# Indoor carrier robot with lidar tower

**Who and why**
- Hospitals, hotels, libraries and offices want boxes and supplies moved without a porter.
- We are a specialist maker. Our dealers install and service the robots at the customer's site.
- 150 a year. Mid-priced: cost matters, but safety and uptime come first.

**The job**
- Carries 60 kg on a flat, open deck of at least 500 x 400 mm, no higher than 600 mm. At rest, the load's centre may lie anywhere over the deck.
- Loads up to 600 mm tall must not blind its navigation.
- Drives at 1.2 m/s. Climbs, starts and stops on 5 degree ramps fully loaded, and crosses 30 mm gaps at lift doors.
- Runs 8 hours on a charge and recharges by itself.

**Limits**
- At most 550 mm wide, 820 mm long, 1,400 mm high and 130 kg.
- Turns on the spot in a 1 m corridor.
- Dry indoor floors, 5 to 40 °C.

**People**
- Stops by itself for people on any side, to ISO 3691-4.
- A 10 inch touchscreen and an emergency stop, 900 to 1,200 mm above the floor.
- Staff can push a stopped or flat robot aside.

**Must fit**
- Our charging dock: two horizontal contacts, 38 mm apart, centred 184 mm above the floor, up to 20 A.

**Service**
- A dealer's technician changes the battery, a drive or a safety sensor on site, with the body panels left on.

## Design

## What the ramp and the load ask for

I size the drive at the brief's limits: 130 kg of robot and 60 kg of load. With 2% rolling resistance, a 5 degree ramp takes 190 x 9.81 x (0.087 + 0.02) = 200 N. On two 250 mm tyres that is 200 x 0.125 / 2 = 12.5 N m each. Starting uphill at 1 m/s² adds 190 N, which makes about 24 N m for a short time.

The load may sit at the deck's edge, so stability at rest is a case of its own. So is the ramp's foot, where a long robot bridges the corner.

## Six wheels on a floor that isn't flat

Two driven wheels in the middle let the robot turn on the spot. Casters at the four corners carry the frame.

Six rigid wheels would fail at a ramp's foot. With 260 mm from drive axle to caster axle, the driven wheels would hang 260 x tan 5° / 2 = 11.4 mm clear. Springing the casters instead would let the tower lean with every load. So the casters are rigid and each drive slides 15 mm up and down.

Swivel casters lose on room. A 180 mm wheel with 50 mm of trail sweeps 140 mm round its pivot, and the shell is only 93 mm from the caster's middle. Double-row omni wheels on fixed axles need no swing. At 180 mm diameter they sink 1.3 mm into a 30 mm gap.

## How hard to press the tyres

Two springs of 2.3 N/mm, squeezed 48 mm, and the drive's own weight press each tyre with about 305 N. Climbing then needs a friction of 200 / 610 = 0.33. At the ramp's foot each tyre loses 11.4 x 2 x 2.3 = 52 N, and the need rises to about 0.40.

Stiffer springs would grip better, but every newton on the tyres comes off the casters. The finished robot weighs 113 kg, or 1,109 N, so the casters share only 499 N when it is empty. With 60 kg centred on the deck's side edge, 93 mm outside the casters' middle, 499 x 133 = 66 N m holds against 589 x 93 = 55 N m. That is close enough to stop there.

## A drive that fits between the wheels

Motor, brake and encoder are 123 mm long together. The gearhead's face lies 142 mm from the robot's middle, so a straight stack would leave 19 mm for the gearhead. I use a right-angle planetary gearhead along the axle, with the motor standing on it.

A 200 W motor gives 0.64 x 25 x 0.9 = 14.4 N m at the wheel against the 12.5 needed, and the gearhead allows 40 N m at peak. At 3,000 rpm the tyre runs at 1.57 m/s; the controller holds 1.2. The 1.3 N m spring-applied brake holds about 32 N m at the wheel, where the ramp asks for 10.

The wheel runs on its own two 6005 bearings, so the gearhead carries torque only. The dished wheel centre brings the tyre's middle to 7 mm from the outer bearing's. The milled aluminium carrier slides on two hardened 16 mm posts, 112 mm apart, with two ball bushes on each. The tyre stands 54 mm outside the posts. That moment, 305 x 54 = 16.5 N m, becomes about 135 N on each bush.

## Seeing people all round

One scanner at the front would leave the tail unwatched while the robot turns. Two 270 degree scanners sit at opposite corners, in an open waist between 274 and 318 mm. Each is turned 45 degrees, so its blind quarter lies on the robot. The waist core is cut back at both corners, and all rising cables run inside it, out of the scan plane.

A safety controller slows the robot at 1 m/s². From 1.2 m/s, with 0.15 s of delay, that takes 0.18 + 0.72 = 0.90 m; the longest field reaches 1.4 m. Below the scan plane there are eight ultrasonic sensors and a pressure-sensitive bumper all round, 12 mm proud of the shell.

## The tower and the deck

The tower stands at the front and leaves a deck of 453 x 554 mm behind it, 508 mm high with its mat. Two slotted aluminium posts carry the head plate. They are screwed to the upper floor and to the frame's front cross tube. The 3D lidar's window starts at 1,194 mm, above a 600 mm load, whose top is at 1,108.

The 12 kg battery lies low, 221 mm behind the drive axle, to balance the tower. That shifts the centre of mass back by 12 x 221 / 113 = 23 mm.

## Shapes that 150 a year can pay for

Moulds for large body panels would not pay at this volume. The three shells are 1.5 mm steel sheet, laser-cut flat with nearly every opening, then rolled round 40 mm corners. This asks for one corner radius, no draft and square top edges.

The base is a weldment of laser-cut steel plates: a 6 mm floor, 3 mm side frames and caster forks. The upper frame is 20 mm square tube. Carriers and guide feet are milled, axles and housings turned. The charging bay, with its hinge bosses, is printed in nylon. The tyre is the exception: solid rubber needs a mould, and one small mould serves both wheels.

## Power and cables

The pack holds 1,764 Wh at 25.2 V. It feeds an 80 A fuse, an isolator and a board with fused branches. Charging contacts have their own path to the pack, through a diode switch that closes only on a charger's voltage, so they are never live from inside. Each drive's leads hang in a bow that takes up the spring travel. In the tower, most of the power leads run up one post and the data leads up the other.

## Built from below, serviced from below

The welded base stands on props while casters, drives, drivers and battery go in from underneath and are wired. The middle plate, lower shell and upper frame follow from above, the electronics tray slides in from the side, and the upper shell and tower close over it. Scanners, deck, tower back and hatch come last.

Service uses the same ways. The robot hangs on four eye bolts through the deck, or stands on four jack pads. It must stand on props before anyone reaches under it. The battery comes down on its plate, a drive on four screws, and a scanner through the floor's corner.

## Check against the brief

The smaller deck, the safety-rated low sensors, and the speed limit and closing of ramps named here aren't in the model yet. All of them hold up its release.

- **60 kg anywhere on the deck:** missed at the side edges, even at rest on a level floor. There the far casters keep about 40 N, reckoned at the near wheels' middle; when those stand on their inner row of rollers, 13 mm further in, the far casters lift. At the very corner one caster then takes 900 N or more, over its 883. Driving with such a load is to be tested; the robot can lean 15 / 323, or 2.7 degrees, before the far drive meets its buffer. The deck must shrink to the brief's 500 x 400 mm, with nothing beside it that can bear a load: on the inner rollers 499 x 120 = 60 N m then holds against 589 x 80 = 47 N m. What keeps a load off the 26 mm that the shell leaves at each side has to be worked out, and the corner caster's load anew.
- **Deck:** met, 453 x 554 mm at 508 mm.
- **Navigation over a 600 mm load:** met for level and upper beams. To the rear, beams steeper than about 9 degrees down are cut off.
- **1.2 m/s:** met, 1.57 available.
- **5 degree ramp:** torque met. Stopping downhill at 1 m/s² with 173 kg needs a friction of 0.47, and starting uphill at that rate 0.58; on a wet or dusty ramp the tyres slip and the stop grows longer. To be tested. So the controller must hold 0.7 m/s down ramps, which the dealer marks on its map. At a friction of 0.35 the tyres still slow the robot at 0.35 x 610 / 173 - 9.81 x (0.087 - 0.02) = 0.58 m/s², and the stop takes 0.7 x 0.15 + 0.7² / (2 x 0.58) = 0.53 m of the 0.7 m field. The dealer measures each ramp and leaves out any that has less, and staff close a ramp on the touchscreen while it is wet or dusty: below a friction of 173 x 9.81 x (0.087 - 0.02) / 610 = 0.19 the robot wouldn't stop at any speed.
- **30 mm gaps:** to be tested laden. Straight across, the casters sink only 1.3 mm; if the robot turns over the gap, a 24 mm roller can drop in. How deep it sinks at each angle, and whether the drives can pull it out, has to be worked out before release.
- **8 hours:** to be tested. At an estimated mean draw of 142 W the pack still gives 1,764 x 0.9 x 0.8 / 142 = 8.9 h when it has aged to 80%; one of 1,260 Wh would give 8.0 h new, and fall short with age. That leaves 1,764 x 0.9 x 0.8 / 8 - 142 = 17 W for a reserve and for the safety-rated low sensors, whose draw has to be worked out.
- **Size:** met, 477 x 739 x 1,247 mm over the bumper, the dock switch and the lidar.
- **Turning in 1 m:** met by size, 838 mm swept. That leaves 81 mm to each wall, so turning there without tripping the safety fields is to be tested. Above 0.1 m/s these reach 0.4 m or more, so the robot turns on the spot with its wheels at 0.1 m/s, in a field of its own that ends 60 mm outside the swept circle. Its corners then move at 0.1 x 419 / 190 = 0.22 m/s and stop within 0.22 x 0.15 + 0.22² / (2 x 2.2) = 0.04 m.
- **Mass:** met, 113 kg.
- **5 to 40 °C:** to be tested.
- **ISO 3691-4:** missed for a person lying below the scan plane: the scanners miss them, and the ultrasonic sensors are not part of the safety circuit, which leaves the bumper, whose 10 mm of rubber is far too short for a stop from 1.2 m/s. Safety-rated sensors on every side must take the ultrasonic ones' place and stop the robot short of such a person: they must reach further than its longest stop, which from 1.2 m/s is 0.90 m or more, and, like the scanners' fields, less far at lower speeds. Walls, the dock and the rise of a ramp mustn't stop it. Performance level d, which the standard asks for in detecting people, isn't shown either: it has to be worked out from scanner to brake, and scanners without that rating must be replaced. The rest is to be tested.
- **Screen and stop:** met, 938 to 1,086 mm and 1,050 mm. There is a stop button on each side, as one on the left alone would be a longer reach from the right. The antenna stands on the tower's cap, under the lidar's lowest beam.
- **Pushing by hand:** a switch behind the charging door stops the robot and readies the brake release, which is fed from the pack's own output, even with the robot off. The brakes are free only while a button on the tower's left side, 960 mm up, is held: on a ramp, a release that stayed on would leave nothing to hold the robot. The button lies 54 mm from the tower's rear edge, where the hand that pushes can reach it. The push through the gearheads is to be tested.
- **Dock:** contacts met, strips 38 mm apart at 184 mm, on a 20 A path. Finding the dock without help is to be tested.
- **Service with panels on:** met for the battery, the drives and the scanners, but the robot must be lifted; a drive is 310 mm tall from tyre to encoder, and needs a little more than that under the floor. The bumper's switch strip is glued on, and changing it on site is to be tested.
- **Price:** not costed.

design.py (build123d, millimetres) builds the pieces and their assembly, and ends with product, the parts list, where each made piece names the folder of its shop programs. Its other words: bodies: what moves as one, the first standing still; joins: how the copies of a body hold; joints: a tree, each at 0 in the pose drawn; stops: copies that meet at the end of a range; couples: gears, screws, belts and cables; rolls: how it runs on the floor; springs: their two ends; cables: drawn only; order: each copy with the way it comes from, and how far; show: about six seconds of the product at work; along: threaded on before the wire is fixed; carries: the load of its use; yearly: how many are made in a year; spec: the ratings, loads, sizes and flows of such a product; drives: what moves each axis; tools: tool points with their payload; unit: two parts of one bought reducer or screw; tolerances: datums, sizes and fits that matter, by piece. Part 1 of 4:

FILE: design.py
"""Indoor carrier robot for 60 kg with a lidar tower. It drives toward -y; +x is its left side."""

import math

from build123d import *


# ---------------------------------------------------------------- the skin
WIDTH, LENGTH, CORNER = 453, 712, 40  # plan of all three shells
SKIN = 1.5  # sheet of the shells
SEAM = 0.5  # gap between neighbouring covers
EDGE_BREAK = 0.3  # on the cut edges that a hand meets
SHELL_PLAY = 1.5  # all round between a rolled shell and the frame inside it
CLEARANCE, BUMPER_TOP = 29, 59  # heights from the floor
LOWER_TOP, UPPER_BOTTOM, UPPER_TOP, TOWER_TOP = 274, 318, 505, 1145
TOWER_BACK = -198
BUMPER_T, EDGE_SWITCH_T = 10, 2
CORE_W, CORE_L, CORE_R, CORE_CUT, CORE_T = 354, 616, 18, 50, 2  # the waist, cut back at the scanners
SONAR_Z, SONAR_SIDE, SONAR_END = 107, 182, 74
SONAR_OPENING, SONAR_STUDS = (30, 15), 45
LIGHT_Z, LIGHT_H, LIGHT_END = 334, 10, 292
GRILLE_Z, GRILLE_SLOT, GRILLE_PITCH, GRILLE_COUNT = 409, (40, 6), 16, 9
WINDOW_Z, WINDOW = 371, (118, 24)
HATCH_Y, HATCH, HATCH_R = 41, (402, 97), 10
HATCH_PITCH, HATCH_EDGE = 155, 5
DOOR_Y, DOOR_Z, DOOR, DOOR_R, DOOR_GAP = -227, 420, (111, 130), 8, 1
DOOR_TAIL_GAP = 1.6  # the hinge's side, where the door's tail swings in
SCREEN_Z, SCREEN = 1012, (228, 147)
STATUS_Z, STATUS, STATUS_LENS_T = 882, (102, 12), 2.5
STOP_Y, STOP_Z, CUP_D = -252, 1050, 65
HOLD_Z = 960  # of the button that frees the brakes while it is held
KNOB_AT, KNOB_D, KNOB_H = (-150, -276), 45, 16
PORT_Y, PORT_ZS, PORT_BEZEL, PORT_HOLE = -250, (987, 961, 935), (27, 20), (23, 16)
BACK_T, BACK_SCREW_X, BACK_SCREW_ZS = 2, 214, [527 + 147 * k for k in range(5)]
ROCKER_AT, GAUGE_AT, SWITCH_BEZEL, SWITCH_HOLE = (163, -259), (160, -294), (31, 16), (28, 13)
CHARGE_Z, CHARGE_BLOCK, STRIP, STRIP_PITCH = 184, (102, 70, 10), (70, 10, 10), 38
STRIP_R, DOCK_SWITCH_D = 1.6, 10
LIDAR_Y, LIDAR_D, LIDAR_TOP, LIDAR_CROWN = -288, 97, 1247, 14
PEDESTAL_D, PEDESTAL_H, PEDESTAL_TAIL = 118, 49, 84
SCANNER_AT, SCANNER_CONE = (186.5, -317), (47, 35, 39)  # foot, tip, height over the ledge
MAT_T = 3
FLOOR_PLUG_AT, FLOOR_PLUG = (-190, -258), (20, 4.5, 16)  # under the upper floor: head, its height, hole

# ---------------------------------------------------------------- running gear
TRACK, TYRE_D, TYRE_W, RIM_D = 380, 250, 58, 201
OMNI_X, OMNI_Y, OMNI_D, OMNI_W = 133, 260, 180, 50
ROLLERS, ROLLER_D = 12, 24  # in each of the two rows
AXLE_Z, OMNI_Z = TYRE_D / 2, OMNI_D / 2
RATIO = 25  # of the gearhead
# A two-stage right-angle gearhead of size 60 lies along each drive axle, and a 60 mm servo motor stands on it; catalogue sizes
GEAR_FACE, GEAR_L, GEAR_BOX, GEAR_NECK = 142, 95, 65, 62  # from the robot's middle; on to the motor's axis; the bevel stage's case; axle to motor flange
GEAR_D, GEAR_PILOT, GEAR_CIRCLE, GEAR_SHAFT, GEAR_SHAFT_L, GEAR_KEY = 60, 40, 52, 14, 35, 25
MOTOR_X = GEAR_FACE - GEAR_L
MOTOR_SQUARE, MOTOR_FLANGE, MOTOR_PILOT, MOTOR_CIRCLE, MOTOR_SHAFT, MOTOR_SHAFT_L = 60, 7, 50, 70, 14, 30
MOTOR_L, BRAKE_L, ENCODER_L, PLUG_PROUD = 75, 30, 18, 6
BRAKE_D, BRAKE_CIRCLE, ENCODER_D, ENCODER_CIRCLE = 56, 48, 40, 32
BRAKE_PILOT, ENCODER_PILOT, PILOT_L = 40, 20, 2  # spigots that centre brake and encoder on the motor's shaft
CARRIER, CARRIER_FACE = (152, 98, 40), 156  # long, high, thick; its outer face, from the robot's middle
GEAR_POCKET, SPIGOT_D, SPIGOT_L, GEAR_SUNK = 64, 64, 3, 5.5
WHEEL_BEARING, CASTER_BEARING = (25, 47, 12, 32), (15, 32, 9, 20.4)  # 6005 and 6002: bore, outside, width, inner ring
BEARING_GAP, HOUSING_LIP, HOUSING_D, FLANGE_D, FLANGE_T, FLANGE_CIRCLE = 12, 3, 58, 94, 6, 80
BEARING_START = CARRIER_FACE - SPIGOT_L
BEARING_END = BEARING_START + 2 * WHEEL_BEARING[2] + BEARING_GAP
HUB_SPACER_L, HUB_L, HUB_BORE, RIM_WALL = 5, 18.5, 24, 8
HUB_START = BEARING_END + HUB_SPACER_L
WEB_CIRCLE, WEB_HOLE = 120, 44
AXLE_HEAD = (31, 7)
KEY = (18, 8, 7)  # DIN 6885 B: the 40 N m peak presses the hub's keyway with 62 MPa
END_WASHER = (34, 5.5)
TRAVEL = 15  # up and down; the foot or crest of a 5 degree ramp takes 11.4
GUIDE_X, GUIDE_SPAN, GUIDE_D, GUIDE_L, GUIDE_SUNK = CARRIER_FACE - CARRIER[2] / 2, 112, 16, 210, 8
BALL_BUSH = (28, 37)  # LM16UU
BUSH_SPACER = (BALL_BUSH[0] - 0.4, GUIDE_D + 5, CARRIER[1] - 2 * BALL_BUSH[1] - 0.2)  # outside, bore, long
KEEPER, KEEPER_HOLE, KEEPER_SCREWS = (146, 36, 2), 18, 60
FOOT, FOOT_SCREWS = (224, 50, 15), (196, 26)
FOOT_X = CARRIER_FACE - FOOT[1] / 2
SEAT_Z = CLEARANCE + FOOT[2]
GUIDE_TOP, GUIDE_HEAD = SEAT_Z - GUIDE_SUNK + GUIDE_L, (146, 30, 8)
KEEPER_TOP = AXLE_Z + CARRIER[1] / 2 + KEEPER[2]
SPRING_WIRE, SPRING_D, SPRING_COILS, SPRING_FREE, SPRING_FITTED = 2.5, 25, 15, 118, GUIDE_TOP - KEEPER_TOP  # 2.3 N/mm, 112 N as fitted
BUFFER = (30, 15, 10)  # across, high, stud
BUFFER_SPACER = SPRING_FITTED - BUFFER[1] - TRAVEL

# ---------------------------------------------------------------- frames
BASE_T, MIDDLE_T, FLOOR_T, PLATE_T, BRIDGE_T, BRACKET_T = 6, 4, 4, 3, 8, 2
RAIL_T = SKIN + SHELL_PLAY
BASE_TOP = CLEARANCE + BASE_T
MIDDLE_TOP = LOWER_TOP - SKIN
MIDDLE_Z = MIDDLE_TOP - MIDDLE_T
BRIDGE_Z = MIDDLE_Z - BRIDGE_T
FLOOR_TOP = UPPER_BOTTOM + FLOOR_T
# Battery, drivers, each drive and each scanner come down on their own with the shells on, while the robot hangs on four eye bolts
# or stands on props under its four jack pads; a drive needs 290 of room under the floor
BELLY, BELLY_Y, BELLY_GAP, BELLY_SCREW_X = (188, 266), 202, 1, 72
DRIVE_WAY = [(12, 88), (104, FOOT[0] + 4), ((TRACK - TYRE_W) / 2 - 4, TYRE_D + 8)]  # for motor, guide and wheel: from the robot's middle, long
LUG, LUG_EDGE = (38, 36), 11
HAND_HOLE, HAND_HOLE_AT = (44, 125), (190, 257)  # to the casters' outer screws
CORNER_WAY, COVER_SCREW = (168, -205), (194, -217)  # the floor is open beyond this point, under a scanner
JACK_PAD, JACK_HOLE, JACK_PADS = 40, 20, (386, 330)
TOOLING_HOLES = (2 * OMNI_X, 280)  # hold the base plate on the mill, and hang the frame for coating
SIDE_STAY, END_STAY, STAY_H = 400, 190, 33
SIDE_X = BELLY_SCREW_X + LUG[1] - LUG_EDGE  # a side frame's inner face
GEAR_ARCH, BULKHEAD_Y, BULKHEAD_H, SEAT_GAP = (90, 180), 62, 180, 6
FORK_GAP, FORK_BACK, FORK_TIP, FORK_TOP, FORK_W = 58, 94, 75, 22, 76  # the middle three from the caster's axle
FORK_Y = OMNI_Y - FORK_BACK - PLATE_T  # where a side frame meets a fork's web
BRIDGE_SCREW = 75
CASTER_COLLAR, CASTER_SHIM = (20, 3.5), 0.5  # the shim is picked to fill the welded fork
SCANNER_BODY = (50, 31)
SCANNER_Z = LOWER_TOP - SCANNER_BODY[1]
SCANNER_SCREWS, SCANNER_YAW = [(-16, 0), (16, 0)], 45  # turned so that its blind 90 degrees lie on the robot itself, and the two see all round
SCANNER_SOCKET = (20, 8, 12)
# From the scanner's axis: three screws draw its bracket against a rubber pad, and level it
SHELF_SPOTS, SHELF_PAD, SHELF_PAD_AT = [(-3.5, 44), (18.5, 44), (7.5, 72)], (36, 42, 3), (7.5, 58)
SHELF_SQUEEZE = 0.5
SHELF_RING, SHELF_WEB = 14, 4  # the pad is a ring round each screw, joined by two webs
COLUMN_D, COLUMN_PILOT = 25, (14, 3)
LEDGE_SCREWS = [(s * x, s * y) for s in (1, -1) for x, y in ((163, -120), (163, 120), (0, 295))]
# One plug joins the lower shell's harness to the robot; its socket hangs in a tongue of the ledge
SHELL_SOCKET_AT, SHELL_BEZEL, SHELL_HOLE, SHELL_MOUTH, SHELL_TONGUE = (60, 281), (44, 20), (40, 16), (30, 10), (52, 30)
SHELL_RIM, SHELL_PLUG_H = 2, 18
DUCTS, DUCT, DUCT_R = [(0, -235), (0, -170)], (150, 44), 15  # cable ways through the waist
FLOOR_DUCTS = DUCTS + [(-25, 151)]  # the battery's leads rise under the tray
BATTERY, BATTERY_Y, PAD_T, PAD_GAP, STRAP_W, STRAP_FOOT = (180, 180, 165), 221, 12, 8, 40, 17
STRAP_SPAN, STRAP_H = BATTERY[1] + 2 * BRACKET_T + 2, 2 * BRACKET_T + BATTERY[2] + PAD_GAP
TUBE, TUBE_WALL, TUBE_R, SLEEVE_D = 20, 2, 2.5, 10
FRAME_X, CROSS_YS = 176, (-191, 62, 315)
DECK_T, DECK_PITCH = 4, 130
FRAME_Z = UPPER_TOP - DECK_T - TUBE / 2
DECK_SCREWS = [(s * FRAME_X, CROSS_YS[1] + k * DECK_PITCH) for s in (1, -1) for k in (-1.5, -0.5, 0.5, 1.5)]
LIFTING_EYES = [(s * (FRAME_X - TUBE / 2 - LUG[1] + LUG_EDGE), y) for s in (1, -1) for y in (-150, 120)]  # M8, under the mat, about the centre of mass
POST, POST_X, POST_ENGAGED = (20, 40), 110, 13  # slot 6 profile of the 20 series
POST_Y = CROSS_YS[0] - TUBE / 2 - POST[1] / 2
POST_SCREWS = [(s * POST_X, POST_Y + t * POST[0] / 2) for s in (1, -1) for t in (1, -1)]
SADDLE, SADDLE_WALL, SADDLE_SCREW, SADDLE_ZS = (32, 32, 12), 3, 13, (610, 850)
CAP_T, CAP_LIFT = 4, 10
CAP_Z = TOWER_TOP - CAP_T
HEAD_Z = CAP_Z - CAP_LIFT - PLATE_T
CAP_STANDOFFS = [(s * x, y) for s in (1, -1) for x, y in ((170, -328), (165, -218))]
RIB_W, RIB_END, MID_RIB_Z, RETURN_W = 30, -204, 800, 22
RIB_SCREWS = [(s * x, y) for s in (1, -1) for x, y in ((209, -280), (60, -339))]
TAB, TAB_HOLE = (30, 26), 16
PEDESTAL_CIRCLE, LIDAR_SINK, LIDAR_DOWELS, DOWEL_HOLE = 105, 19, 76, 7
PEDESTAL_FLOOR, PEDESTAL_ROOM, TAIL_R, PEDESTAL_WAY, BUNG_T = 10, 92, 5, (18, 38, 78), 6  # the way for the lidar's lead and plug: wide, from, to
STRIP_SINK, CHARGE_BOSS, STRIP_SCREWS, CHARGE_SCREWS = 8, (78, 54, 4), 44, (90, 54)
TERMINAL, TERMINAL_FLANGE, TERMINAL_HOLE = (7, 6.1), (10, 1.4), 7.2  # brass sleeves, a little longer than their holes
PANEL_HOLE, CUP_DEPTH, CUP_FLANGE, CUP_STUDS = 22.3, 30, 94, 80  # 22 mm panel devices, IEC 60947-5-1
HINGE_IN, HINGE_BACK, HINGE_SPAN, HINGE_PIN = 9.5, 35, 116, 3  # from the skin, from the door's middle
BOX, BOX_WALL, BOX_STUDS = (122, 142, 37), 3, (142, 90)
HINGE_BORE, HINGE_CLIP = HINGE_PIN + 0.1, BOX[1] / 2 + 0.2
HINGE_PLAY = (0.1, 0.7)  # under and over the door's bracket, which stands on the lower boss
LATCH_AT, LATCH_BOSS, INLET_AT, RELEASE_AT, ISOLATOR_AT = (-44, 0), 16, (-12, -42), (-8, 0), (-12, 42)
CLAMP_STUDS, SCREEN_DEPTH, SPEAKER_STUDS = (298, 80), 24, 168
LED_H, LED_T = 16, 3
TRAY, TRAY_AT, TRAY_LIFT, TRAY_FOOT = (320, 330), (0, 52), 20, 20
TRAY_TOP = FLOOR_TOP + TRAY_LIFT
TRAY_SCREWS = [(x, s * (TRAY[1] / 2 + TRAY_FOOT - 8)) for x in (-120, 120) for s in (1, -1)]
FAN, FAN_SCREWS, FAN_AT = (40, 21), 32, (-80, 330)  # over the waist's slot: air comes up from the base and leaves here
CAMERA, CAMERA_Y, CAMERA_FOOT, CAMERA_SCREWS = (90, 25, 25), 322, 27, 60
EAR, EAR_T = 6, 3  # from a bought unit's case to its screws
DRIVER, CONTACTOR, FUSE, COMBINER, CHOPPER = (104, 70, 32), (70, 40, 52), (48, 26, 28), (74, 50, 26), (90, 46, 32)
COMPUTER, ROUTER, SAFETY, CONVERTER, PRECHARGE = (160, 150, 55), (80, 100, 34), (90, 80, 60), (74, 50, 30), (30, 26, 24)
BOARD_T, BOARD_R, BOARD_HOLE, BOARD_EDGE = 1.6, 3, 3.2, 5
POWER_BOARD, POWER_AT = (150, 90), (-112, -28)  # its fuses lie behind the hatch
CONTROL_BOARD, CONTROL_AT, BOARD_LIFT = (110, 90), (100, -52), 8
# Plugs on the boards
POWER_PLUGS = {"left drive": (-38, 33), "computer": (16, 33), "logic": (44, 33), "right drive": (-38, -33), "chopper": (16, -33), "safety": (44, -33)}
POWER_TERMINALS, SMALL_PLUGS = {"plus": (-54, 0), "minus": (-66, -20)}, {"gauge": (69, 0), "drivers": (69, -10)}
BLADE_FUSES = {name: (x + 4, math.copysign(14.4, y)) for name, (x, y) in POWER_PLUGS.items()}
CONTROL_PLUGS = {"supply": (-38, 38.5), "can": (14, 38), "host": (34, 38), "safety": (48, -12), "sonar": (-34, -38), "front light": (-20, -38),
                 "rear light": (-10, -38), "status light": (10, -38), "fan": (20, -38), "dock switch": (40, -38)}

# ---------------------------------------------------------------- standard sizes
PITCH = {2.5: 0.45, 3: 0.5, 4: 0.7, 5: 0.8, 6: 1, 8: 1.25, 10: 1.5}
PASS = {2.5: 2.9, 3: 3.4, 4: 4.5, 5: 5.5, 6: 6.6, 8: 9}  # clearance holes, ISO 273
CAP_HEAD = {3: (5.5, 2.5), 4: (7, 3), 5: (8.5, 4), 6: (10, 5), 8: (13, 6)}  # ISO 4762: head, key
BUTTON_HEAD = {2.5: (4.7, 1.4, 1.5), 4: (7.6, 2.2, 2.5), 8: (14, 4.4, 5)}  # ISO 7380: head, height, key
SUNK_HEAD = {3: (6.7, 2), 4: (9, 2.5), 8: (17.9, 5)}  # ISO 10642: head, key
CLINCH = {3: (4.2, 6.35, 1.5), 4: (5.4, 7.9, 2)}  # self-clinching nuts: hole, body, height
STANDOFF_HOLE, RIVET_NUT_HOLE, STUD_HOLE = 4.2, 6, 6
STUD_HEAD = (12, 1)  # of the weld studs inside the shells
E_CLIP, CLIP_GROOVE = (2.3, 6, 0.6), 0.7  # DIN 6799: groove, outside, thickness
# How far screws reach into blind threads
AXLE_ENGAGED, CASTER_ENGAGED, FLANGE_ENGAGED, KEEPER_ENGAGED, PEDESTAL_ENGAGED, CHARGE_ENGAGED, STRIP_ENGAGED = 15, 13, 10, 10, 10, 6.5, 6
FIT, PRESS = 0.03, 0.08  # comes off a shaft that slides into its bore; interference where one side is plastic
RING_PRESS, PANE_PLAY = 0.01, 0.4  # interference of a turning bearing ring, as k6; all round a lens or window

UP, DOWN, LEFT, RIGHT, FRONT, REAR = (0, 0, 1), (0, 0, -1), (1, 0, 0), (-1, 0, 0), (0, -1, 0), (0, 1, 0)
ON_FLOOR = (Align.CENTER, Align.CENTER, Align.MIN)
HANGING = (Align.CENTER, Align.CENTER, Align.MAX)
FLIP = Rot(180, 0, 0)


# ================================================================ places
def wall(way, along, z):
    """A place on the outside of the shells: z points out, y up."""
    origin = (way[0] * WIDTH / 2, along, z) if way[0] else (along, way[1] * LENGTH / 2, z)
    return Plane(origin, Vector(UP).cross(Vector(way)), way).location


def within(place, spots, z=0):
    return [place * Pos(x, y, z) for x, y in spots]


def level(spots, z):
    return within(Pos(), spots, z)


def grid(dx, dy):
    return [(s * dx / 2, t * dy / 2) for s in (1, -1) for t in (1, -1)]


def row(dx):
    return [(dx / 2, 0), (-dx / 2, 0)]


def circle(d, count=4, start=45):
    turns = [math.radians(start + 360 * k / count) for k in range(count)]
    return [(d / 2 * math.cos(a), d / 2 * math.sin(a)) for a in turns]


def seen_from_above(places):
    return [(p.position.X, p.position.Y) for p in places]


def board_holes(size):
    return [(k * (size[0] / 2 - BOARD_EDGE), s * (size[1] / 2 - BOARD_EDGE)) for k in (-1, 0, 1) for s in (1, -1)]


def ears(place, unit):
    return within(place, row(unit[0] + 2 * EAR), EAR_T)


SIDES = [Rot(0, 0, 0), Rot(0, 0, 180)]  # left and right: the same module, turned round
CORNERS = grid(2 * OMNI_X, 2 * OMNI_Y)
BRIDGE_SCREWS = grid(2 * OMNI_X, 2 * (OMNI_Y - BRIDGE_SCREW))
BELLY_LUGS = [Pos(x, BELLY_Y) * end * Pos(0, BELLY[1] / 2 - LUG_EDGE) for x, _ in row(2 * BELLY_SCREW_X) for end in SIDES]
DRIVER_LUGS = [SIDES[1] * lug for lug in BELLY_LUGS]
COVER_LUGS = [side * Pos(COVER_SCREW) for side in SIDES]
GUIDES = [side * Pos(GUIDE_X, 0) * Rot(0, 0, 90) for side in SIDES]  # on the floor, under the middle of a drive's posts; x runs along the robot
SHELVES = [side * Pos(*SCANNER_AT, SCANNER_Z) for side in SIDES]
SCANNERS = [shelf * Rot(0, 0, SCANNER_YAW) for shelf in SHELVES]  # +y is a scanner's back
SONARS = [wall(way, along, SONAR_Z) for way, along in (
    (FRONT, SONAR_END), (LEFT, -SONAR_SIDE), (LEFT, SONAR_SIDE), (REAR, SONAR_END),
    (REAR, -SONAR_END), (RIGHT, SONAR_SIDE), (RIGHT, -SONAR_SIDE), (FRONT, -SONAR_END))]
CHARGER, BUMPER_LEAD = wall(REAR, 0, CHARGE_Z), wall(FRONT, 0, 47)
HATCH_PLACE = wall(RIGHT, HATCH_Y, UPPER_BOTTOM + HATCH[1] / 2)
HATCH_SCREWS = [(k * HATCH_PITCH, s * (HATCH[1] / 2 - HATCH_EDGE)) for s in (1, -1) for k in (-1, 0, 1)] + row(HATCH[0] - 2 * HATCH_EDGE)
DOORWAY = wall(LEFT, DOOR_Y, DOOR_Z)
GRILLE, REAR_WINDOW = wall(FRONT, 0, GRILLE_Z), wall(REAR, 0, WINDOW_Z)
DISPLAY, STATUS_SLIT = wall(FRONT, 0, SCREEN_Z), wall(FRONT, 0, STATUS_Z)
STOPS = [wall(way, STOP_Y, STOP_Z) for way in (LEFT, RIGHT)]
HOLD, KNOB = wall(LEFT, STOP_Y, HOLD_Z), Pos(*KNOB_AT, TOWER_TOP)
PORTS = [wall(RIGHT, PORT_Y, z) for z in PORT_ZS]
BACK_SCREWS = [(s * BACK_SCREW_X, z) for s in (1, -1) for z in BACK_SCREW_ZS]
TABS = [wall(way, along, FLOOR_TOP) * Pos(0, 0, -SKIN) * Rot(-90, 0, 0) for way, along in (
    (FRONT, 130), (FRONT, -130), (LEFT, -120), (LEFT, 200), (RIGHT, -230), (RIGHT, 280), (REAR, 130), (REAR, -130))]
TAB_SCREWS = [tab * Pos(0, TAB_HOLE, BRACKET_T) for tab in TABS]
DRIVERS = [Pos(x, -160, BASE_TOP) * Rot(0, 0, 90) for x, _ in row(96)]
CONTACTOR_PLACE, COMBINER_PLACE = Pos(0, -249, BASE_TOP), Pos(0, -303, BASE_TOP)
PRECHARGE_PLACE = Pos(72, -256, BASE_TOP) * Rot(0, 0, 90)
BASE_UNIT_SCREWS = [p for places, unit in ((DRIVERS, DRIVER), ([CONTACTOR_PLACE], CONTACTOR), ([COMBINER_PLACE], COMBINER), ([PRECHARGE_PLACE], PRECHARGE))
                    for q in places for p in ears(q, unit)]
BATTERY_PLACE = Pos(0, BATTERY_Y, BASE_TOP + BRACKET_T)
FUSE_PLACE, CHOPPER_PLACE = Pos(-198, 120, FLOOR_TOP) * Rot(0, 0, 90), Pos(-60, 262, FLOOR_TOP)  # behind the hatch; beside the fan
FLOOR_UNIT_SCREWS = ears(FUSE_PLACE, FUSE) + ears(CHOPPER_PLACE, CHOPPER)
STRAP_SCREW_Y = STRAP_SPAN / 2 + 9
STRAP_SCREWS = [(0, BATTERY_Y + s * STRAP_SCREW_Y) for s in (1, -1)]
POWER_PLACE = Pos(*POWER_AT, TRAY_TOP + BOARD_LIFT) * Rot(0, 0, 90)
POWER_HOLES = board_holes(POWER_BOARD)
COMPUTER_PLACE = Pos(-66, 135, TRAY_TOP)
ROUTER_PLACE = Pos(-11, -40, TRAY_TOP) * Rot(0, 0, 90)
SAFETY_PLACE = Pos(95, 42, TRAY_TOP)
CONVERTERS = [Pos(100, y, TRAY_TOP) for y in (180, 115)]  # 19 V, 12 V
TRAY_UNIT_SCREWS = [p for places, unit in (([COMPUTER_PLACE], COMPUTER), ([ROUTER_PLACE], ROUTER), ([SAFETY_PLACE], SAFETY), (CONVERTERS, CONVERTER))
                    for q in places for p in ears(q, unit)]
CONTROL_PLACE = Pos(*CONTROL_AT, TRAY_TOP + BOARD_LIFT)
CONTROL_HOLES = board_holes(CONTROL_BOARD)
BOARD_SEATS = within(POWER_PLACE, POWER_HOLES) + within(CONTROL_PLACE, CONTROL_HOLES)
TRAY_PLACE = Pos(*TRAY_AT, FLOOR_TOP)
CAMERA_PLACE = Pos(0, CAMERA_Y, FLOOR_TOP)
CAMERA_FOOT_SCREWS = [(x, -CAMERA_FOOT) for x, _ in row(CAMERA_SCREWS)]
PEDESTAL_PLACE = Pos(0, LIDAR_Y, TOWER_TOP)
LIDAR_Z = TOWER_TOP + PEDESTAL_H - LIDAR_SINK


def on_axle(x, spots=((0, 0),)):
    """Places on the left and then the right drive axle, z pointing outward and x down."""
    return [p for side in SIDES for p in within(side * Pos(x, 0, AXLE_Z) * Rot(0, 90, 0), spots)]


def on_motors(high, spots=((0, 0),)):
    """Places on the left and then the right motor's axis, so far over its flange, z pointing down and x to the rear."""
    return [p for x, _ in row(2 * MOTOR_X) for p in within(Plane((x, 0, AXLE_Z + GEAR_NECK + high), REAR, DOWN).location, spots)]


def on_guides(z, spots=((0, 0),)):
    return [p for guide in GUIDES for p in within(guide, spots, z)]


def on_casters(x, turn=Pos()):
    return [Pos(cx + x, cy, OMNI_Z) * Rot(0, 90, 0) * turn for cx, cy in CORNERS]


# ================================================================ sketches and cutters
def section(*points):
    """Half section of a round piece, (radius, z)."""
    with BuildSketch(Plane.XZ) as sketch:
        Polygon(*points, align=None)
    return sketch.sketch


def plan(inset=0):
    """The shells' outline seen from above, so much further in."""
    with BuildSketch() as sketch:
        RectangleRounded(WIDTH - 2 * inset, LENGTH - 2 * inset, CORNER - inset)
    return sketch.sketch


def band(inset, thickness):
    return plan(inset) - plan(inset + thickness)


def between(y0, y1):
    with BuildSketch() as sketch:
        with Locations((0, (y0 + y1) / 2)):
            Rectangle(2 * WIDTH, y1 - y0)
    return sketch.sketch


def waist(inset=0, radius=None):
    """The waist's outline, cut back at the front left and the rear right."""
    x, y = CORE_W / 2 - inset, CORE_L / 2 - inset
    cut = CORE_CUT - inset * (2 - math.sqrt(2))
    with BuildSketch() as sketch:
        Polygon((-x, -y), (x - cut, -y), (x, cut - y), (x, y), (cut - x, y), (-x, y - cut), align=None)
        fillet(sketch.vertices(), radius or CORE_R - inset)
    return sketch.sketch


def bent(path, thickness):
    """Edge view of a bent sheet along its middle line; the inside radius is one thickness."""
    with BuildSketch() as sketch:
        with BuildLine():
            FilletPolyline(*path, radius=1.5 * thickness)
        trace(line_width=thickness)
    return sketch.sketch


def hat(span, height, foot, thickness):
    """A hat section on y = 0: span and height outside, and a foot at each side."""
    x, low, high = (span - thickness) / 2, thickness / 2, height - thickness / 2
    return bent([(-span / 2 - foot, low), (-x, low), (-x, high), (x, high), (x, low), (span / 2 + foot, low)], thickness)


def light_slot(play=0):
    """The room that the front light takes in the skin; z = 0 is its middle."""
    with BuildPart() as room:
        with BuildSketch(Plane.YZ):
            with Locations((-LIGHT_END - 50, 0)):
                SlotOverall(100 - 2 * play, LIGHT_H - 2 * play)
        extrude(amount=WIDTH, both=True)
    return room.part


def thread_depth(d, engaged):
    return engaged + 2 * PITCH[d]


def drill_depth(d, engaged):
    return engaged + 4 * PITCH[d]


def tapped(d, engaged, point=True):
    """A blind thread under z = 0 for a screw that goes in so far."""
    core, thread, drilled = (d - PITCH[d]) / 2, thread_depth(d, engaged), drill_depth(d, engaged)
    with BuildPart() as room:
        revolve(section((0, 0), (d / 2, 0), (d / 2, -thread), (core, -thread), (core, -drilled), (0, -drilled - 0.6 * core * point)), Axis.Z)
    return room.part


def counterbore(d, sunk, through):
    with BuildPart() as room:
        Cylinder(CAP_HEAD[d][0] / 2 + 0.5, sunk, align=HANGING)
        Cylinder(PASS[d] / 2, through, align=HANGING)
    return room.part


def holes(spots, d):
    with Locations(*spots):
        Circle(d / 2, mode=Mode.SUBTRACT)


def shell_planes(places, bottom):
    return [Plane(Pos(0, 0, -bottom) * place) for place in places]


def cut_edges(cover, thickness=SKIN):
    """Where a cover's narrow cut faces meet its two sides; holes for screws, studs and clinch nuts stay sharp."""
    cuts = [face for face in cover.faces() if 2 * face.area / sum(edge.length for edge in face.edges()) < thickness + 0.1]
    edges = [edge for face in cuts for edge in face.edges() if not math.isclose(edge.length, thickness, abs_tol=0.01)]
    return [edge for edge in edges if not (edge.is_closed and edge.radius < PASS[4] / 2)]


def ring(outside, bore, length, edge=0.3):
    with BuildPart() as part:
        with BuildSketch():
            Circle(outside / 2)
            Circle(bore / 2, mode=Mode.SUBTRACT)
        extrude(amount=length)
        if edge:
            chamfer(part.edges().filter_by(GeomType.CIRCLE), edge)
    return part.part


# ================================================================ base frame
def corner_way(inset=0):
    """The floor's corner under the front scanner."""
    with BuildSketch() as sketch:
        with Locations((CORNER_WAY[0] + inset, CORNER_WAY[1] - inset)):
            RectangleRounded(WIDTH, LENGTH, 3 - inset, align=(Align.MIN, Align.MAX))
    return sketch.sketch


def make_base_plate():
    """Drives, casters, scanners and both belly plates come in through it from below."""
    with BuildPart() as part:
        with BuildSketch():
            add(plan(RAIL_T))
            for x, long in DRIVE_WAY:
                with Locations(*row(2 * x + WIDTH / 2)):
                    RectangleRounded(WIDTH / 2, long, 3, mode=Mode.SUBTRACT)
            with Locations((0, BELLY_Y), (0, -BELLY_Y)):
                RectangleRounded(BELLY[0] + 2 * BELLY_GAP, BELLY[1] + 2 * BELLY_GAP, 6 + BELLY_GAP, mode=Mode.SUBTRACT)
            with Locations(*grid(2 * OMNI_X, 2 * OMNI_Y + 20)):
                RectangleRounded(FORK_GAP, OMNI_D + 24, 2, mode=Mode.SUBTRACT)
            with Locations(*[side * Pos(HAND_HOLE_AT) for side in SIDES]):
                RectangleRounded(*HAND_HOLE, 10, mode=Mode.SUBTRACT)
            with Locations(*SIDES):
                add(corner_way(), mode=Mode.SUBTRACT)
            with Locations(*[side * Pos(OMNI_X, -OMNI_Y - FORK_TOP) for side in SIDES]):  # past the cheek's end the scanner's way joins the caster's
                Rectangle(WIDTH, LENGTH, align=(Align.MIN, Align.MAX), mode=Mode.SUBTRACT)
            holes(grid(*JACK_PADS), JACK_HOLE)
            holes(grid(*TOOLING_HOLES), PASS[6])
        extrude(amount=BASE_T)
    return part.part


def make_corner_cover():
    """Closes a scanner's way flush, and backs the bumper rail there."""
    with BuildPart() as part:
        extrude(plan(RAIL_T + BELLY_GAP) & corner_way(BELLY_GAP), amount=BASE_T)
        with Locations(Pos(COVER_SCREW) * FLIP):
            CounterSinkHole(PASS[8] / 2, SUNK_HEAD[8][0] / 2, counter_sink_angle=90)
    return part.part


def make_jack_pad():
    """Closes a hole in the floor, which so becomes the socket for a prop's pin."""
    with BuildPart() as part:
        with BuildSketch():
            RectangleRounded(JACK_PAD, JACK_PAD, 4)
        extrude(amount=BASE_T)
    return part.part


def make_side_frame():
    """From fork to fork, arched over the gearhead; x is the robot's y, and y its height."""
    with BuildPart() as part:
        with BuildSketch():
            with Locations((0, BASE_TOP)):
                Rectangle(2 * FORK_Y, BRIDGE_Z - BASE_TOP, align=(Align.CENTER, Align.MIN))
            RectangleRounded(GEAR_ARCH[0], 2 * GEAR_ARCH[1], 20, mode=Mode.SUBTRACT)
            with Locations(*[(y, 160) for y, _ in row(FORK_Y + BULKHEAD_Y)]):
                RectangleRounded(60, 140, 15, mode=Mode.SUBTRACT)
        extrude(amount=PLATE_T)
    return part.part


def make_bulkhead():
    """Braces the side frames behind the motors, under the battery's leads; it stands on two lugs, at y = 0."""
    with BuildPart() as part:
        with BuildSketch():
            Rectangle(2 * SIDE_X, BULKHEAD_H, align=(Align.CENTER, Align.MIN))
            with Locations((0, BULKHEAD_H / 2)):
                RectangleRounded(110, 110, 25, mode=Mode.SUBTRACT)
        extrude(amount=PLATE_T)
    return part.part


def make_drive_seat():
    """Welded into the corner of side frame and fork; a drive's foot is screwed up against two. The origin lies between its screws."""
    near, far = CARRIER[0] / 2 + SEAT_GAP - FOOT_SCREWS[0] / 2, FORK_Y - FOOT_SCREWS[0] / 2
    with BuildPart() as part:
        with BuildSketch() as outline:
            with Locations((FOOT[1] / 2, near)):
                Rectangle(CARRIER_FACE - SIDE_X - PLATE_T, far - near, align=(Align.MAX, Align.MIN))
            fillet(outline.vertices().group_by(Axis.X)[-1].sort_by(Axis.Y)[0], 4)
            holes(row(FOOT_SCREWS[1]), 8)
        extrude(amount=BRIDGE_T / 2, both=True)
    return part.part


def belly_plate(y, lugs, tapped_holes):
    """Flush with the floor's underside, and screwed up against four lugs."""
    with BuildPart() as part:
        with BuildSketch():
            with Locations((0, y)):
                RectangleRounded(*BELLY, 6)
            holes(tapped_holes, 4)
        extrude(amount=BASE_T)
        with Locations(*[lug * FLIP for lug in lugs]):
            CounterSinkHole(PASS[8] / 2, SUNK_HEAD[8][0] / 2, counter_sink_angle=90)
    return part.part


def make_battery_plate():
    return belly_plate(BELLY_Y, BELLY_LUGS, STRAP_SCREWS)


def make_driver_plate():
    return belly_plate(-BELLY_Y, DRIVER_LUGS, seen_from_above(BASE_UNIT_SCREWS))


def make_floor_lug():
    """Welded to the floor or a deck rail, in a jig; the origin is the screw, +y the welded end."""
    with BuildPart() as part:
        with BuildSketch() as outline:
            with Locations((0, LUG[1] / 2 - LUG_EDGE)):
                Rectangle(*LUG)
            fillet(outline.vertices().group_by(Axis.Y)[0], 4)
            holes([(0, 0)], 8)
        extrude(amount=BRIDGE_T)
    return part.part


def stay(length):
    """Backs the bumper rail, and stands up inside the lower shell to hold its edge; y = 0 is its foot."""
    with BuildPart() as part:
        with BuildSketch() as outline:
            Rectangle(length, STAY_H, align=(Align.CENTER, Align.MIN))
            fillet(outline.vertices().group_by(Axis.Y)[-1], 8)
        extrude(amount=BRACKET_T)
    return part.part


def make_side_stay():
    return stay(SIDE_STAY)


def make_end_stay():
    with BuildPart() as part:
        add(stay(END_STAY))
        with Locations((0, BUMPER_LEAD.position.Z - BASE_TOP)):
            Hole(4)
    return part.part


def cheek(*toe):
    """One side of a caster's fork; x = 0 is the axle, +x toward the robot's end, and y the height over the floor."""
    with BuildPart() as part:
        with BuildSketch():
            Polygon((-FORK_BACK, BASE_TOP), *toe, (FORK_TOP, BRIDGE_Z), (-FORK_BACK, BRIDGE_Z), align=None)
            with Locations((-36, 180)):
                RectangleRounded(76, 110, 15, mode=Mode.SUBTRACT)
            holes([(0, OMNI_Z)], 8.5)
        extrude(amount=PLATE_T)
    return part.part


def make_inner_cheek():
    """Its toe carries the floor's end."""
    return cheek((FORK_TIP, BASE_TOP), (FORK_TIP, BUMPER_TOP), (FORK_TOP, OMNI_Z + FORK_TOP))


def make_outer_cheek():
    """Ends short, so that a scanner drops past it."""
    return cheek((FORK_TOP, BASE_TOP))


def make_caster_web():
    with BuildPart() as part:
        with BuildSketch():
            Rectangle(FORK_W, BRIDGE_Z - BASE_TOP, align=(Align.CENTER, Align.MIN))
            with Locations((0, 150)):
                SlotOverall(90, 30, rotation=90, mode=Mode.SUBTRACT)
        extrude(amount=PLATE_T)
    return part.part


def make_caster_bridge():
    """Lies over a caster and carries a waist column; its origin is over the axle."""
    near, far = -FORK_BACK - 2 * PLATE_T, FORK_TOP + PLATE_T
    with BuildPart() as part:
        with BuildSketch():
            with Locations((0, (near + far) / 2)):
                RectangleRounded(FORK_W, far - near, 4)
            holes([(0, 0)], 8)
            holes([(0, -BRIDGE_SCREW)], 6)
        extrude(amount=BRIDGE_T)
    return part.part


def make_bumper_rail(edge=EDGE_BREAK):
    with BuildPart() as part:
        extrude(band(0, RAIL_T), amount=BUMPER_TOP - CLEARANCE - SEAM)
        with Locations(Pos(0, 0, -CLEARANCE) * BUMPER_LEAD):
            Hole(3, 2 * RAIL_T)
        if edge:
            chamfer(cut_edges(part, RAIL_T), edge)
    return part.part


def make_bumper():
    with BuildPart() as part:
        extrude(band(-EDGE_SWITCH_T - BUMPER_T, BUMPER_T), amount=BUMPER_TOP - CLEARANCE)
    return part.part


def make_battery_tray():
    x = BATTERY[0] / 2 + 1.5 * BRACKET_T
    with BuildPart() as part:
        extrude(Plane.XZ * bent([(-x, 30), (-x, BRACKET_T / 2), (x, BRACKET_T / 2), (x, 30)], BRACKET_T), amount=BATTERY[1] / 2 - 25, both=True)
        with BuildSketch():
            with GridLocations(0, 60, 1, 2):
                RectangleRounded(120, 40, 15)
        extrude(amount=BRACKET_T, mode=Mode.SUBTRACT)
    return part.part


def make_battery_strap():
    with BuildPart() as part:
        extrude(Plane.YZ * hat(STRAP_SPAN, STRAP_H, STRAP_FOOT, BRACKET_T), amount=STRAP_W / 2, both=True)
        with Locations((0, STRAP_SCREW_Y), (0, -STRAP_SCREW_Y)):
            Hole(PASS[4] / 2)
    return part.part


def make_battery_pad():
    with BuildPart() as part:
        with BuildSketch():
            RectangleRounded(STRAP_W - 4, BATTERY[1] - 30, 3)
        extrude(amount=PAD_T)  # the strap squeezes it by a third
    return part.part


def make_scanner_bracket():
    """A shelf under the scanner, whose foot is the origin."""
    wide, long, _ = SHELF_PAD
    with BuildPart() as part:
        with BuildSketch():
            Circle(SCANNER_BODY[0] / 2 - 1)
            with Locations((SHELF_PAD_AT[0], 0)):
                RectangleRounded(wide, SHELF_PAD_AT[1] + long / 2, 4, align=(Align.CENTER, Align.MIN))
            holes(SHELF_SPOTS, PASS[4])
            holes(seen_from_above(within(Rot(0, 0, SCANNER_YAW), SCANNER_SCREWS)), PASS[3])
        extrude(amount=-PLATE_T)
    return part.part


def make_levelling_pad():
    """The levelling screws' spring: its rings are narrow, so that the rubber has room to bulge."""
    *pair, apex = (Vector(at) for at in SHELF_SPOTS)
    with BuildPart() as part:
        with BuildSketch():
            with Locations(*SHELF_SPOTS):
                Circle(SHELF_RING / 2)
            for at in pair:
                SlotCenterPoint((at + apex) / 2, apex, SHELF_WEB)
            holes(SHELF_SPOTS, PASS[4])
        extrude(amount=SHELF_PAD[2])
    return part.part


def make_scanner_lug():
    """Welded to a fork's outer cheek, over the levelling pad."""
    root, end = OMNI_X + FORK_GAP / 2 + PLATE_T - SCANNER_AT[0], SHELF_PAD_AT[0] + SHELF_PAD[0] / 2
    with BuildPart() as part:
        with BuildSketch() as outline:
            with Locations((root, SHELF_PAD_AT[1])):
                Rectangle(end - root, SHELF_PAD[1], align=(Align.MIN, Align.CENTER))
            fillet(outline.vertices().group_by(Axis.X)[-1], 4)
            holes(SHELF_SPOTS, 4)
        extrude(amount=BASE_T)
    return part.part


def make_middle_plate():
    with BuildPart() as part:
        with BuildSketch():
            add(waist(4))
            with Locations(*DUCTS):
                RectangleRounded(*DUCT, DUCT_R, mode=Mode.SUBTRACT)
            for y, long in ((-25, 190), (170, 130)):  # round the motors; over the battery
                with Locations((0, y)):
                    RectangleRounded(190, long, 25, mode=Mode.SUBTRACT)
            with Locations((SHELL_SOCKET_AT[0], SHELL_SOCKET_AT[1] + SHELL_TONGUE[1] / 2)):  # the shell's socket comes down here with its leads
                RectangleRounded(SHELL_TONGUE[0], 2 * SHELL_TONGUE[1], 5, mode=Mode.SUBTRACT)
            with Locations(*row(TRACK)):  # the tyres rise here when a buffer is squeezed
                RectangleRounded(TYRE_W + 4, 130, 6, mode=Mode.SUBTRACT)
            holes(CORNERS, COLUMN_PILOT[0] + 0.5)
            holes(BRIDGE_SCREWS, 7)
            holes(LEDGE_SCREWS, 4)
        extrude(amount=MIDDLE_T)
    return part.part


def make_waist_column():
    high, (pilot, sunk), bore = UPPER_BOTTOM - MIDDLE_TOP, COLUMN_PILOT, PASS[8] / 2
    with BuildPart() as part:
        revolve(section((bore, -sunk), (pilot / 2 - 0.5, -sunk), (pilot / 2, 0.5 - sunk), (pilot / 2, 0), (COLUMN_D / 2 - 0.5, 0), (COLUMN_D / 2, 0.5),
                        (COLUMN_D / 2, high - 0.5), (COLUMN_D / 2 - 0.5, high), (bore, high)), Axis.Z)
    return part.part


# ================================================================ drives, guides and caster axles
CARRIER_ENDS = [Pos(0, s * CARRIER[1] / 2, GUIDE_X - GEAR_FACE) * Rot(-90 * s, 0, 0) for s in (1, -1)]  # its top and its bottom

def make_wheel_carrier():
    """Carries gearhead and wheel on the two posts; z = 0 is the gearhead's face, +z outward, and y up."""
    face = CARRIER_FACE - GEAR_FACE
    inner, floor, r, s = face - CARRIER[2], face - SPIGOT_L, GEAR_PILOT / 2, SPIGOT_D / 2
    with BuildPart() as part:
        with BuildSketch(Plane.XY.offset(inner)):
            RectangleRounded(*CARRIER[:2], 3)
        extrude(amount=CARRIER[2])
        Cylinder(GEAR_POCKET / 2, -inner, align=HANGING, mode=Mode.SUBTRACT)
        revolve(section((0, 0), (r + 0.5, 0), (r, 0.5), (r, floor), (s, floor), (s, face - 0.5), (s + 0.5, face), (0, face)), Axis.Z, mode=Mode.SUBTRACT)
        with Locations(*level(circle(GEAR_CIRCLE, start=0), floor)):
            add(counterbore(5, GEAR_SUNK, floor), mode=Mode.SUBTRACT)
        with Locations(*level(circle(FLANGE_CIRCLE), face)):
            add(tapped(6, FLANGE_ENGAGED), mode=Mode.SUBTRACT)
        for end in CARRIER_ENDS:
            with Locations(*within(end, row(GUIDE_SPAN))):
                CounterSinkHole(BALL_BUSH[0] / 2, BALL_BUSH[0] / 2 + 0.5, counter_sink_angle=90)
            with Locations(*within(end, row(KEEPER_SCREWS))):
                add(tapped(5, KEEPER_ENGAGED), mode=Mode.SUBTRACT)
    return part.part


def make_bush_spacer():
    """Holds a post's two ball bushes apart, at the carrier's ends."""
    return ring(*BUSH_SPACER)


def make_bush_keeper():
    """Shuts the bushes in; the upper one seats the springs, and each meets a buffer."""
    with BuildPart() as part:
        with BuildSketch():
            RectangleRounded(*KEEPER[:2], 4)
            holes(row(GUIDE_SPAN), KEEPER_HOLE)
            holes(row(KEEPER_SCREWS), PASS[5])
        extrude(amount=KEEPER[2])
    return part.part


FOOT_SPOTS = [(x, y + GUIDE_X - FOOT_X) for x, y in grid(*FOOT_SCREWS)]


def make_guide_foot():
    """The posts stand in its sockets; z = 0 is flush with the floor's underside, and +y points inward."""
    with BuildPart() as part:
        with BuildSketch():
            with Locations((0, GUIDE_X - FOOT_X)):
                RectangleRounded(*FOOT[:2], 3)
            holes([(0, 0)], 8)
        extrude(amount=FOOT[2])
        with Locations(*level(row(GUIDE_SPAN), FOOT[2])):
            CounterSinkHole(GUIDE_D / 2, GUIDE_D / 2 + 0.5, GUIDE_SUNK, 90)
        with Locations(*[p * FLIP for p in level(row(GUIDE_SPAN) + FOOT_SPOTS, 0)]):
            CounterSinkHole(PASS[8] / 2, SUNK_HEAD[8][0] / 2, counter_sink_angle=90)
    return part.part


def make_guide_head():
    """Ties the posts, and takes the springs and the upper buffer; its screws are tightened with the carrier slid up."""
    with BuildPart() as part:
        with BuildSketch():
            RectangleRounded(*GUIDE_HEAD[:2], 8)
            holes(row(GUIDE_SPAN), PASS[8])
            holes([(0, 0)], 8)
        extrude(amount=GUIDE_HEAD[2])
    return part.part


def make_drive_spring():
    """Round a post; at the upper buffer it is 55 long, 10 more than solid, and bears 620 MPa."""
    return ring(SPRING_D, SPRING_D - 2 * SPRING_WIRE, SPRING_FITTED, 0)


def make_bearing_housing():
    """Both wheel bearings lie in one bore; z = 0 is the end of the spigot."""
    bore, deep = WHEEL_BEARING[1] / 2, BEARING_END - BEARING_START
    spigot, flange, body, top, end = (SPIGOT_D - FIT) / 2, FLANGE_D / 2, HOUSING_D / 2, SPIGOT_L + FLANGE_T, deep + HOUSING_LIP
    with BuildPart() as part:
        revolve(section((bore + 0.5, 0.1), (spigot - 0.5, 0.1), (spigot, 0.6), (spigot, SPIGOT_L), (flange - 0.5, SPIGOT_L), (flange, SPIGOT_L + 0.5),
                        (flange, top - 0.5), (flange - 0.5, top), (body, top), (body, end - 1), (body - 1, end), (bore - 3, end), (bore - 3, deep + 0.2),
                        (bore, deep + 0.2), (bore, 0.6)), Axis.Z)
        with Locations(*circle(FLANGE_CIRCLE)):
            Hole(PASS[6] / 2)
    return part.part


AXLE_SHOULDER = HUB_START - 0.5 - BEARING_START
AXLE_END = HUB_START + HUB_L - 1 - BEARING_START  # 1 short of the hub's face, so that the end washer clamps the wheel
AXLE_BORE = GEAR_SHAFT + 0.02  # as F7, so that the gearhead's shaft only turns the axle
AXLE_BORE_L, AXLE_KEYWAY, RUN_OUT = 32, (5, 9.4, 28), 6  # DIN 6885 on 14: wide, from the axis, long; the cross hole in which it ends
KEY_SEAT, HUB_KEYWAY = 4, 15.3  # DIN 6885 on 24
SEAT_START = HUB_START - BEARING_START  # the key's seat is open at the axle's end, and its round end lies under the hub spacer


def make_drive_axle():
    """z = 0 is the shoulder behind the inner bearing; the gearhead's shaft goes into the head."""
    head, start = AXLE_HEAD[0] / 2, -AXLE_HEAD[1]
    journal, seat, bore = (WHEEL_BEARING[0] + RING_PRESS) / 2, (HUB_BORE - FIT) / 2, AXLE_BORE / 2
    floor, drilled = start + AXLE_BORE_L, (GEAR_SHAFT - 1) / 2
    with BuildPart() as part:
        revolve(section((bore + 0.5, start), (head - 0.5, start), (head, start + 0.5), (head, 0), (journal, 0), (journal, AXLE_SHOULDER - 2),
                        (seat, AXLE_SHOULDER), (seat, AXLE_END - 0.5), (seat - 0.5, AXLE_END), (0, AXLE_END),
                        (0, floor + 1 + 0.6 * drilled), (drilled, floor + 1), (drilled, floor), (bore, floor), (bore, start + 0.5)), Axis.Z)
        with Locations((0, 0, AXLE_END)):
            add(tapped(8, AXLE_ENGAGED), mode=Mode.SUBTRACT)
        with Locations((0, 0, start)):
            Box(AXLE_KEYWAY[1], AXLE_KEYWAY[0], AXLE_KEYWAY[2], align=(Align.MIN, Align.CENTER, Align.MIN), mode=Mode.SUBTRACT)
        with Locations(Pos(0, 0, start + AXLE_KEYWAY[2]) * Rot(0, 90, 0)):
            Cylinder(RUN_OUT / 2, head, align=ON_FLOOR, mode=Mode.SUBTRACT)
        with BuildSketch(Plane.YZ.offset(HUB_BORE / 2 - KEY_SEAT)):
            SlotCenterPoint((0, AXLE_END), (0, SEAT_START), KEY[1])
        extrude(amount=KEY[2], mode=Mode.SUBTRACT)
    return part.part


def make_inner_spacer():
    return ring(AXLE_HEAD[0], WHEEL_BEARING[0] + 0.2, BEARING_GAP)


def make_outer_spacer():
    return ring(WHEEL_BEARING[1] - 0.2, WHEEL_BEARING[1] - 6, BEARING_GAP)


def make_hub_spacer():
    return ring(AXLE_HEAD[0], WHEEL_BEARING[0] + 0.2, HUB_SPACER_L)


def make_wheel_centre():
    """Dished, so that the bearings reach almost to the tyre's middle plane; z = 0 is that plane."""
    rim, dish, half, bore, hub = RIM_D / 2, RIM_D / 2 - RIM_WALL, TYRE_W / 2, HUB_BORE / 2, HUB_START - TRACK / 2
    with BuildPart() as part:
        revolve(section((bore + 0.5, hub), (dish, hub), (dish, 1 - half), (dish + 1, -half), (rim, -half), (rim, half), (dish + 1, half), (dish, half - 1),
                        (dish, hub + HUB_L), (bore, hub + HUB_L), (bore, hub + 0.5)), Axis.Z)
        with Locations(*circle(WEB_CIRCLE, 6, 0)):
            Hole(WEB_HOLE / 2)
        Box(HUB_KEYWAY, KEY[1], TYRE_W, align=(Align.MIN, Align.CENTER, Align.CENTER), mode=Mode.SUBTRACT)
    return part.part


def make_tyre():
    """A non-marking compound of 80 Shore A, vulcanised onto the rim, which is left bare, blasted and primed."""
    rim, tread, half, crown = RIM_D / 2, TYRE_D / 2, TYRE_W / 2, 2
    with BuildPart() as part:
        with BuildSketch(Plane.XZ) as profile:
            with BuildLine():
                Polyline((tread - crown, -half), (rim, -half), (rim, half), (tread - crown, half))
                ThreePointArc((tread - crown, half), (tread, 0), (tread - crown, -half))
            make_face()
            fillet(profile.vertices().group_by(Axis.X)[-1], 6)
        revolve(axis=Axis.Z)
    return part.part


def make_end_washer():
    with BuildPart() as part:
        Cylinder(END_WASHER[0] / 2, END_WASHER[1], align=ON_FLOOR)
        chamfer(part.edges().filter_by(GeomType.CIRCLE), 0.5)
        with Locations((0, 0, END_WASHER[1])):
            CounterSinkHole(PASS[8] / 2, SUNK_HEAD[8][0] / 2, counter_sink_angle=90)
    return part.part


def make_caster_axle():
    collar, wide, r, long = CASTER_COLLAR[0] / 2, CASTER_COLLAR[1], (CASTER_BEARING[0] - FIT) / 2, FORK_GAP - CASTER_SHIM
    with BuildPart() as part:
        revolve(section((0, 0), (collar - 0.5, 0), (collar, 0.5), (collar, wide), (r, wide), (r, long - 0.5), (r - 0.5, long), (0, long)), Axis.Z)
        with Locations(Pos(0, 0, long), FLIP):
            add(tapped(8, CASTER_ENGAGED), mode=Mode.SUBTRACT)
    return part.part


def make_caster_spacer():
    return ring(CASTER_COLLAR[0], CASTER_BEARING[0] + 0.2, (FORK_GAP - OMNI_W) / 2 - 0.2)


def make_caster_sleeve():
    """Between a caster's two inner rings."""
    return ring(CASTER_COLLAR[0], CASTER_BEARING[0] + 0.2, OMNI_W - 2 * CASTER_BEARING[2])


# ================================================================ lower shell
def make_lower_shell(edge=EDGE_BREAK):
    with BuildPart() as part:
        extrude(band(0, SKIN), amount=LOWER_TOP - BUMPER_TOP)
        with BuildSketch(*shell_planes(SONARS, BUMPER_TOP)):
            SlotOverall(*SONAR_OPENING)
            with Locations(*row(SONAR_STUDS)):
                Circle(1.5)
        with BuildSketch(*shell_planes([CHARGER], BUMPER_TOP)):
            RectangleRounded(CHARGE_BOSS[0] + 1, CHARGE_BOSS[1] + 1, 5.5)
            with Locations(*grid(*CHARGE_SCREWS)):
                Circle(PASS[3] / 2)
        extrude(amount=-SKIN, mode=Mode.SUBTRACT)
        if edge:
            chamfer(cut_edges(part), edge)
    return part.part


def make_ledge():
    with BuildPart() as part:
        with BuildSketch():
            add(plan(SKIN))
            add(waist(23, 10), mode=Mode.SUBTRACT)
            with Locations(SHELL_SOCKET_AT):
                RectangleRounded(*SHELL_TONGUE, 5)
                RectangleRounded(*SHELL_HOLE, 1, mode=Mode.SUBTRACT)
            holes(seen_from_above(SCANNERS), SCANNER_CONE[0] + 3)
            holes(CORNERS[1:3], COLUMN_D + 5)
            holes(LEDGE_SCREWS, 5.5)
        extrude(amount=SKIN)
    return part.part


def strip_screws():
    return grid(STRIP_SCREWS, STRIP_PITCH)


def make_charging_block():
    """z = 0 lies on the shell; the boss behind it keeps the terminal screws off the steel."""
    wide, high, proud = CHARGE_BLOCK
    with BuildPart() as part:
        with BuildSketch():
            RectangleRounded(wide, high, 6)
        extrude(amount=proud)
        chamfer(part.edges().group_by(Axis.Z)[-1], 0.5)
        with BuildSketch():
            RectangleRounded(*CHARGE_BOSS[:2], 5)
        extrude(amount=-CHARGE_BOSS[2])
        with BuildSketch(Plane.XY.offset(proud)):
            with GridLocations(0, STRIP_PITCH, 1, 2):
                RectangleRounded(STRIP[0] + 0.2, STRIP[1] + 0.2, STRIP_R)
        extrude(amount=-STRIP_SINK, mode=Mode.SUBTRACT)
        with Locations(*strip_screws()):
            Hole(TERMINAL_HOLE / 2)
        Hole(DOCK_SWITCH_D / 2)
        with Locations(*[p * FLIP for p in level(grid(*CHARGE_SCREWS), 0)]):
            add(tapped(3, CHARGE_ENGAGED, point=False), mode=Mode.SUBTRACT)
    return part.part


def make_contact_strip():
    with BuildPart() as part:
        with BuildSketch():
            RectangleRounded(*STRIP[:2], STRIP_R)
        extrude(amount=STRIP[2])
        chamfer(part.edges().group_by(Axis.Z)[-1], 0.5)
        with Locations(*[p * FLIP for p in level(row(STRIP_SCREWS), 0)]):
            add(tapped(4, STRIP_ENGAGED, point=False), mode=Mode.SUBTRACT)
    return part.part


def make_terminal_sleeve():
    """Takes the charging current from the strip, at z = 0, to the lead's lug, so that the screw clamps metal only."""
    bore, r, long, flange, end = PASS[4] / 2, TERMINAL[0] / 2, TERMINAL[1], TERMINAL_FLANGE[0] / 2, TERMINAL[1] + TERMINAL_FLANGE[1]
    with BuildPart() as part:
        revolve(section((bore, 0), (r - 0.2, 0), (r, 0.2), (r, long), (flange, long), (flange, end - 0.2), (flange - 0.2, end), (bore, end)), Axis.Z)
    return part.part


# ================================================================ waist and upper frame
def make_waist_core():
    with BuildPart() as part:
        extrude(waist() - waist(CORE_T), amount=UPPER_BOTTOM - LOWER_TOP - SEAM)
    return part.part


def make_upper_floor():
    with BuildPart() as part:
        with BuildSketch():
            add(plan(SKIN + SHELL_PLAY))
            with Locations((-WIDTH / 2, HATCH_Y)):  # room for the hatch's frame
                RectangleRounded(12, HATCH[0] + 32, 2, mode=Mode.SUBTRACT)
            with Locations(*FLOOR_DUCTS):
                RectangleRounded(*DUCT, DUCT_R, mode=Mode.SUBTRACT)
            RectangleRounded(220, 160, 25, mode=Mode.SUBTRACT)
            holes([FAN_AT], FAN[0] - 4)
            holes([FLOOR_PLUG_AT], FLOOR_PLUG[2])
            holes(seen_from_above(within(Pos(FAN_AT), grid(FAN_SCREWS, FAN_SCREWS))), 3)
            holes(CORNERS, PASS[8] + 0.5)
            holes(POST_SCREWS, PASS[5])
            holes(seen_from_above(TAB_SCREWS + FLOOR_UNIT_SCREWS + within(TRAY_PLACE, TRAY_SCREWS) + within(CAMERA_PLACE, CAMERA_FOOT_SCREWS)), 4)
        extrude(amount=FLOOR_T)
    return part.part


LEG_L = FRAME_Z - TUBE / 2 - FLOOR_TOP
RAIL_L = CROSS_YS[2] - CROSS_YS[0] + TUBE
CROSS_L = 2 * FRAME_X - TUBE


def square_tube(length):
    """Along z, about its middle."""
    with BuildPart() as part:
        with BuildSketch():
            RectangleRounded(TUBE, TUBE, TUBE_R)
            RectangleRounded(TUBE - 2 * TUBE_WALL, TUBE - 2 * TUBE_WALL, TUBE_R - TUBE_WALL, mode=Mode.SUBTRACT)
        extrude(amount=length / 2, both=True)
    return part.part


def make_frame_leg():
    with BuildPart() as part:
        add(square_tube(LEG_L))
        with Locations(Plane.ZX.offset(TUBE / 2).location):
            Hole(2, TUBE / 2)  # vent for welding
    return part.part


def make_deck_rail():
    with BuildPart() as part:
        add(square_tube(RAIL_L))
        with Locations(*[Plane.ZX.offset(TUBE / 2).location * Pos(y - CROSS_YS[1], 0) for x, y in DECK_SCREWS if x > 0]):
            Hole(RIVET_NUT_HOLE / 2, TUBE / 2)
    return part.part
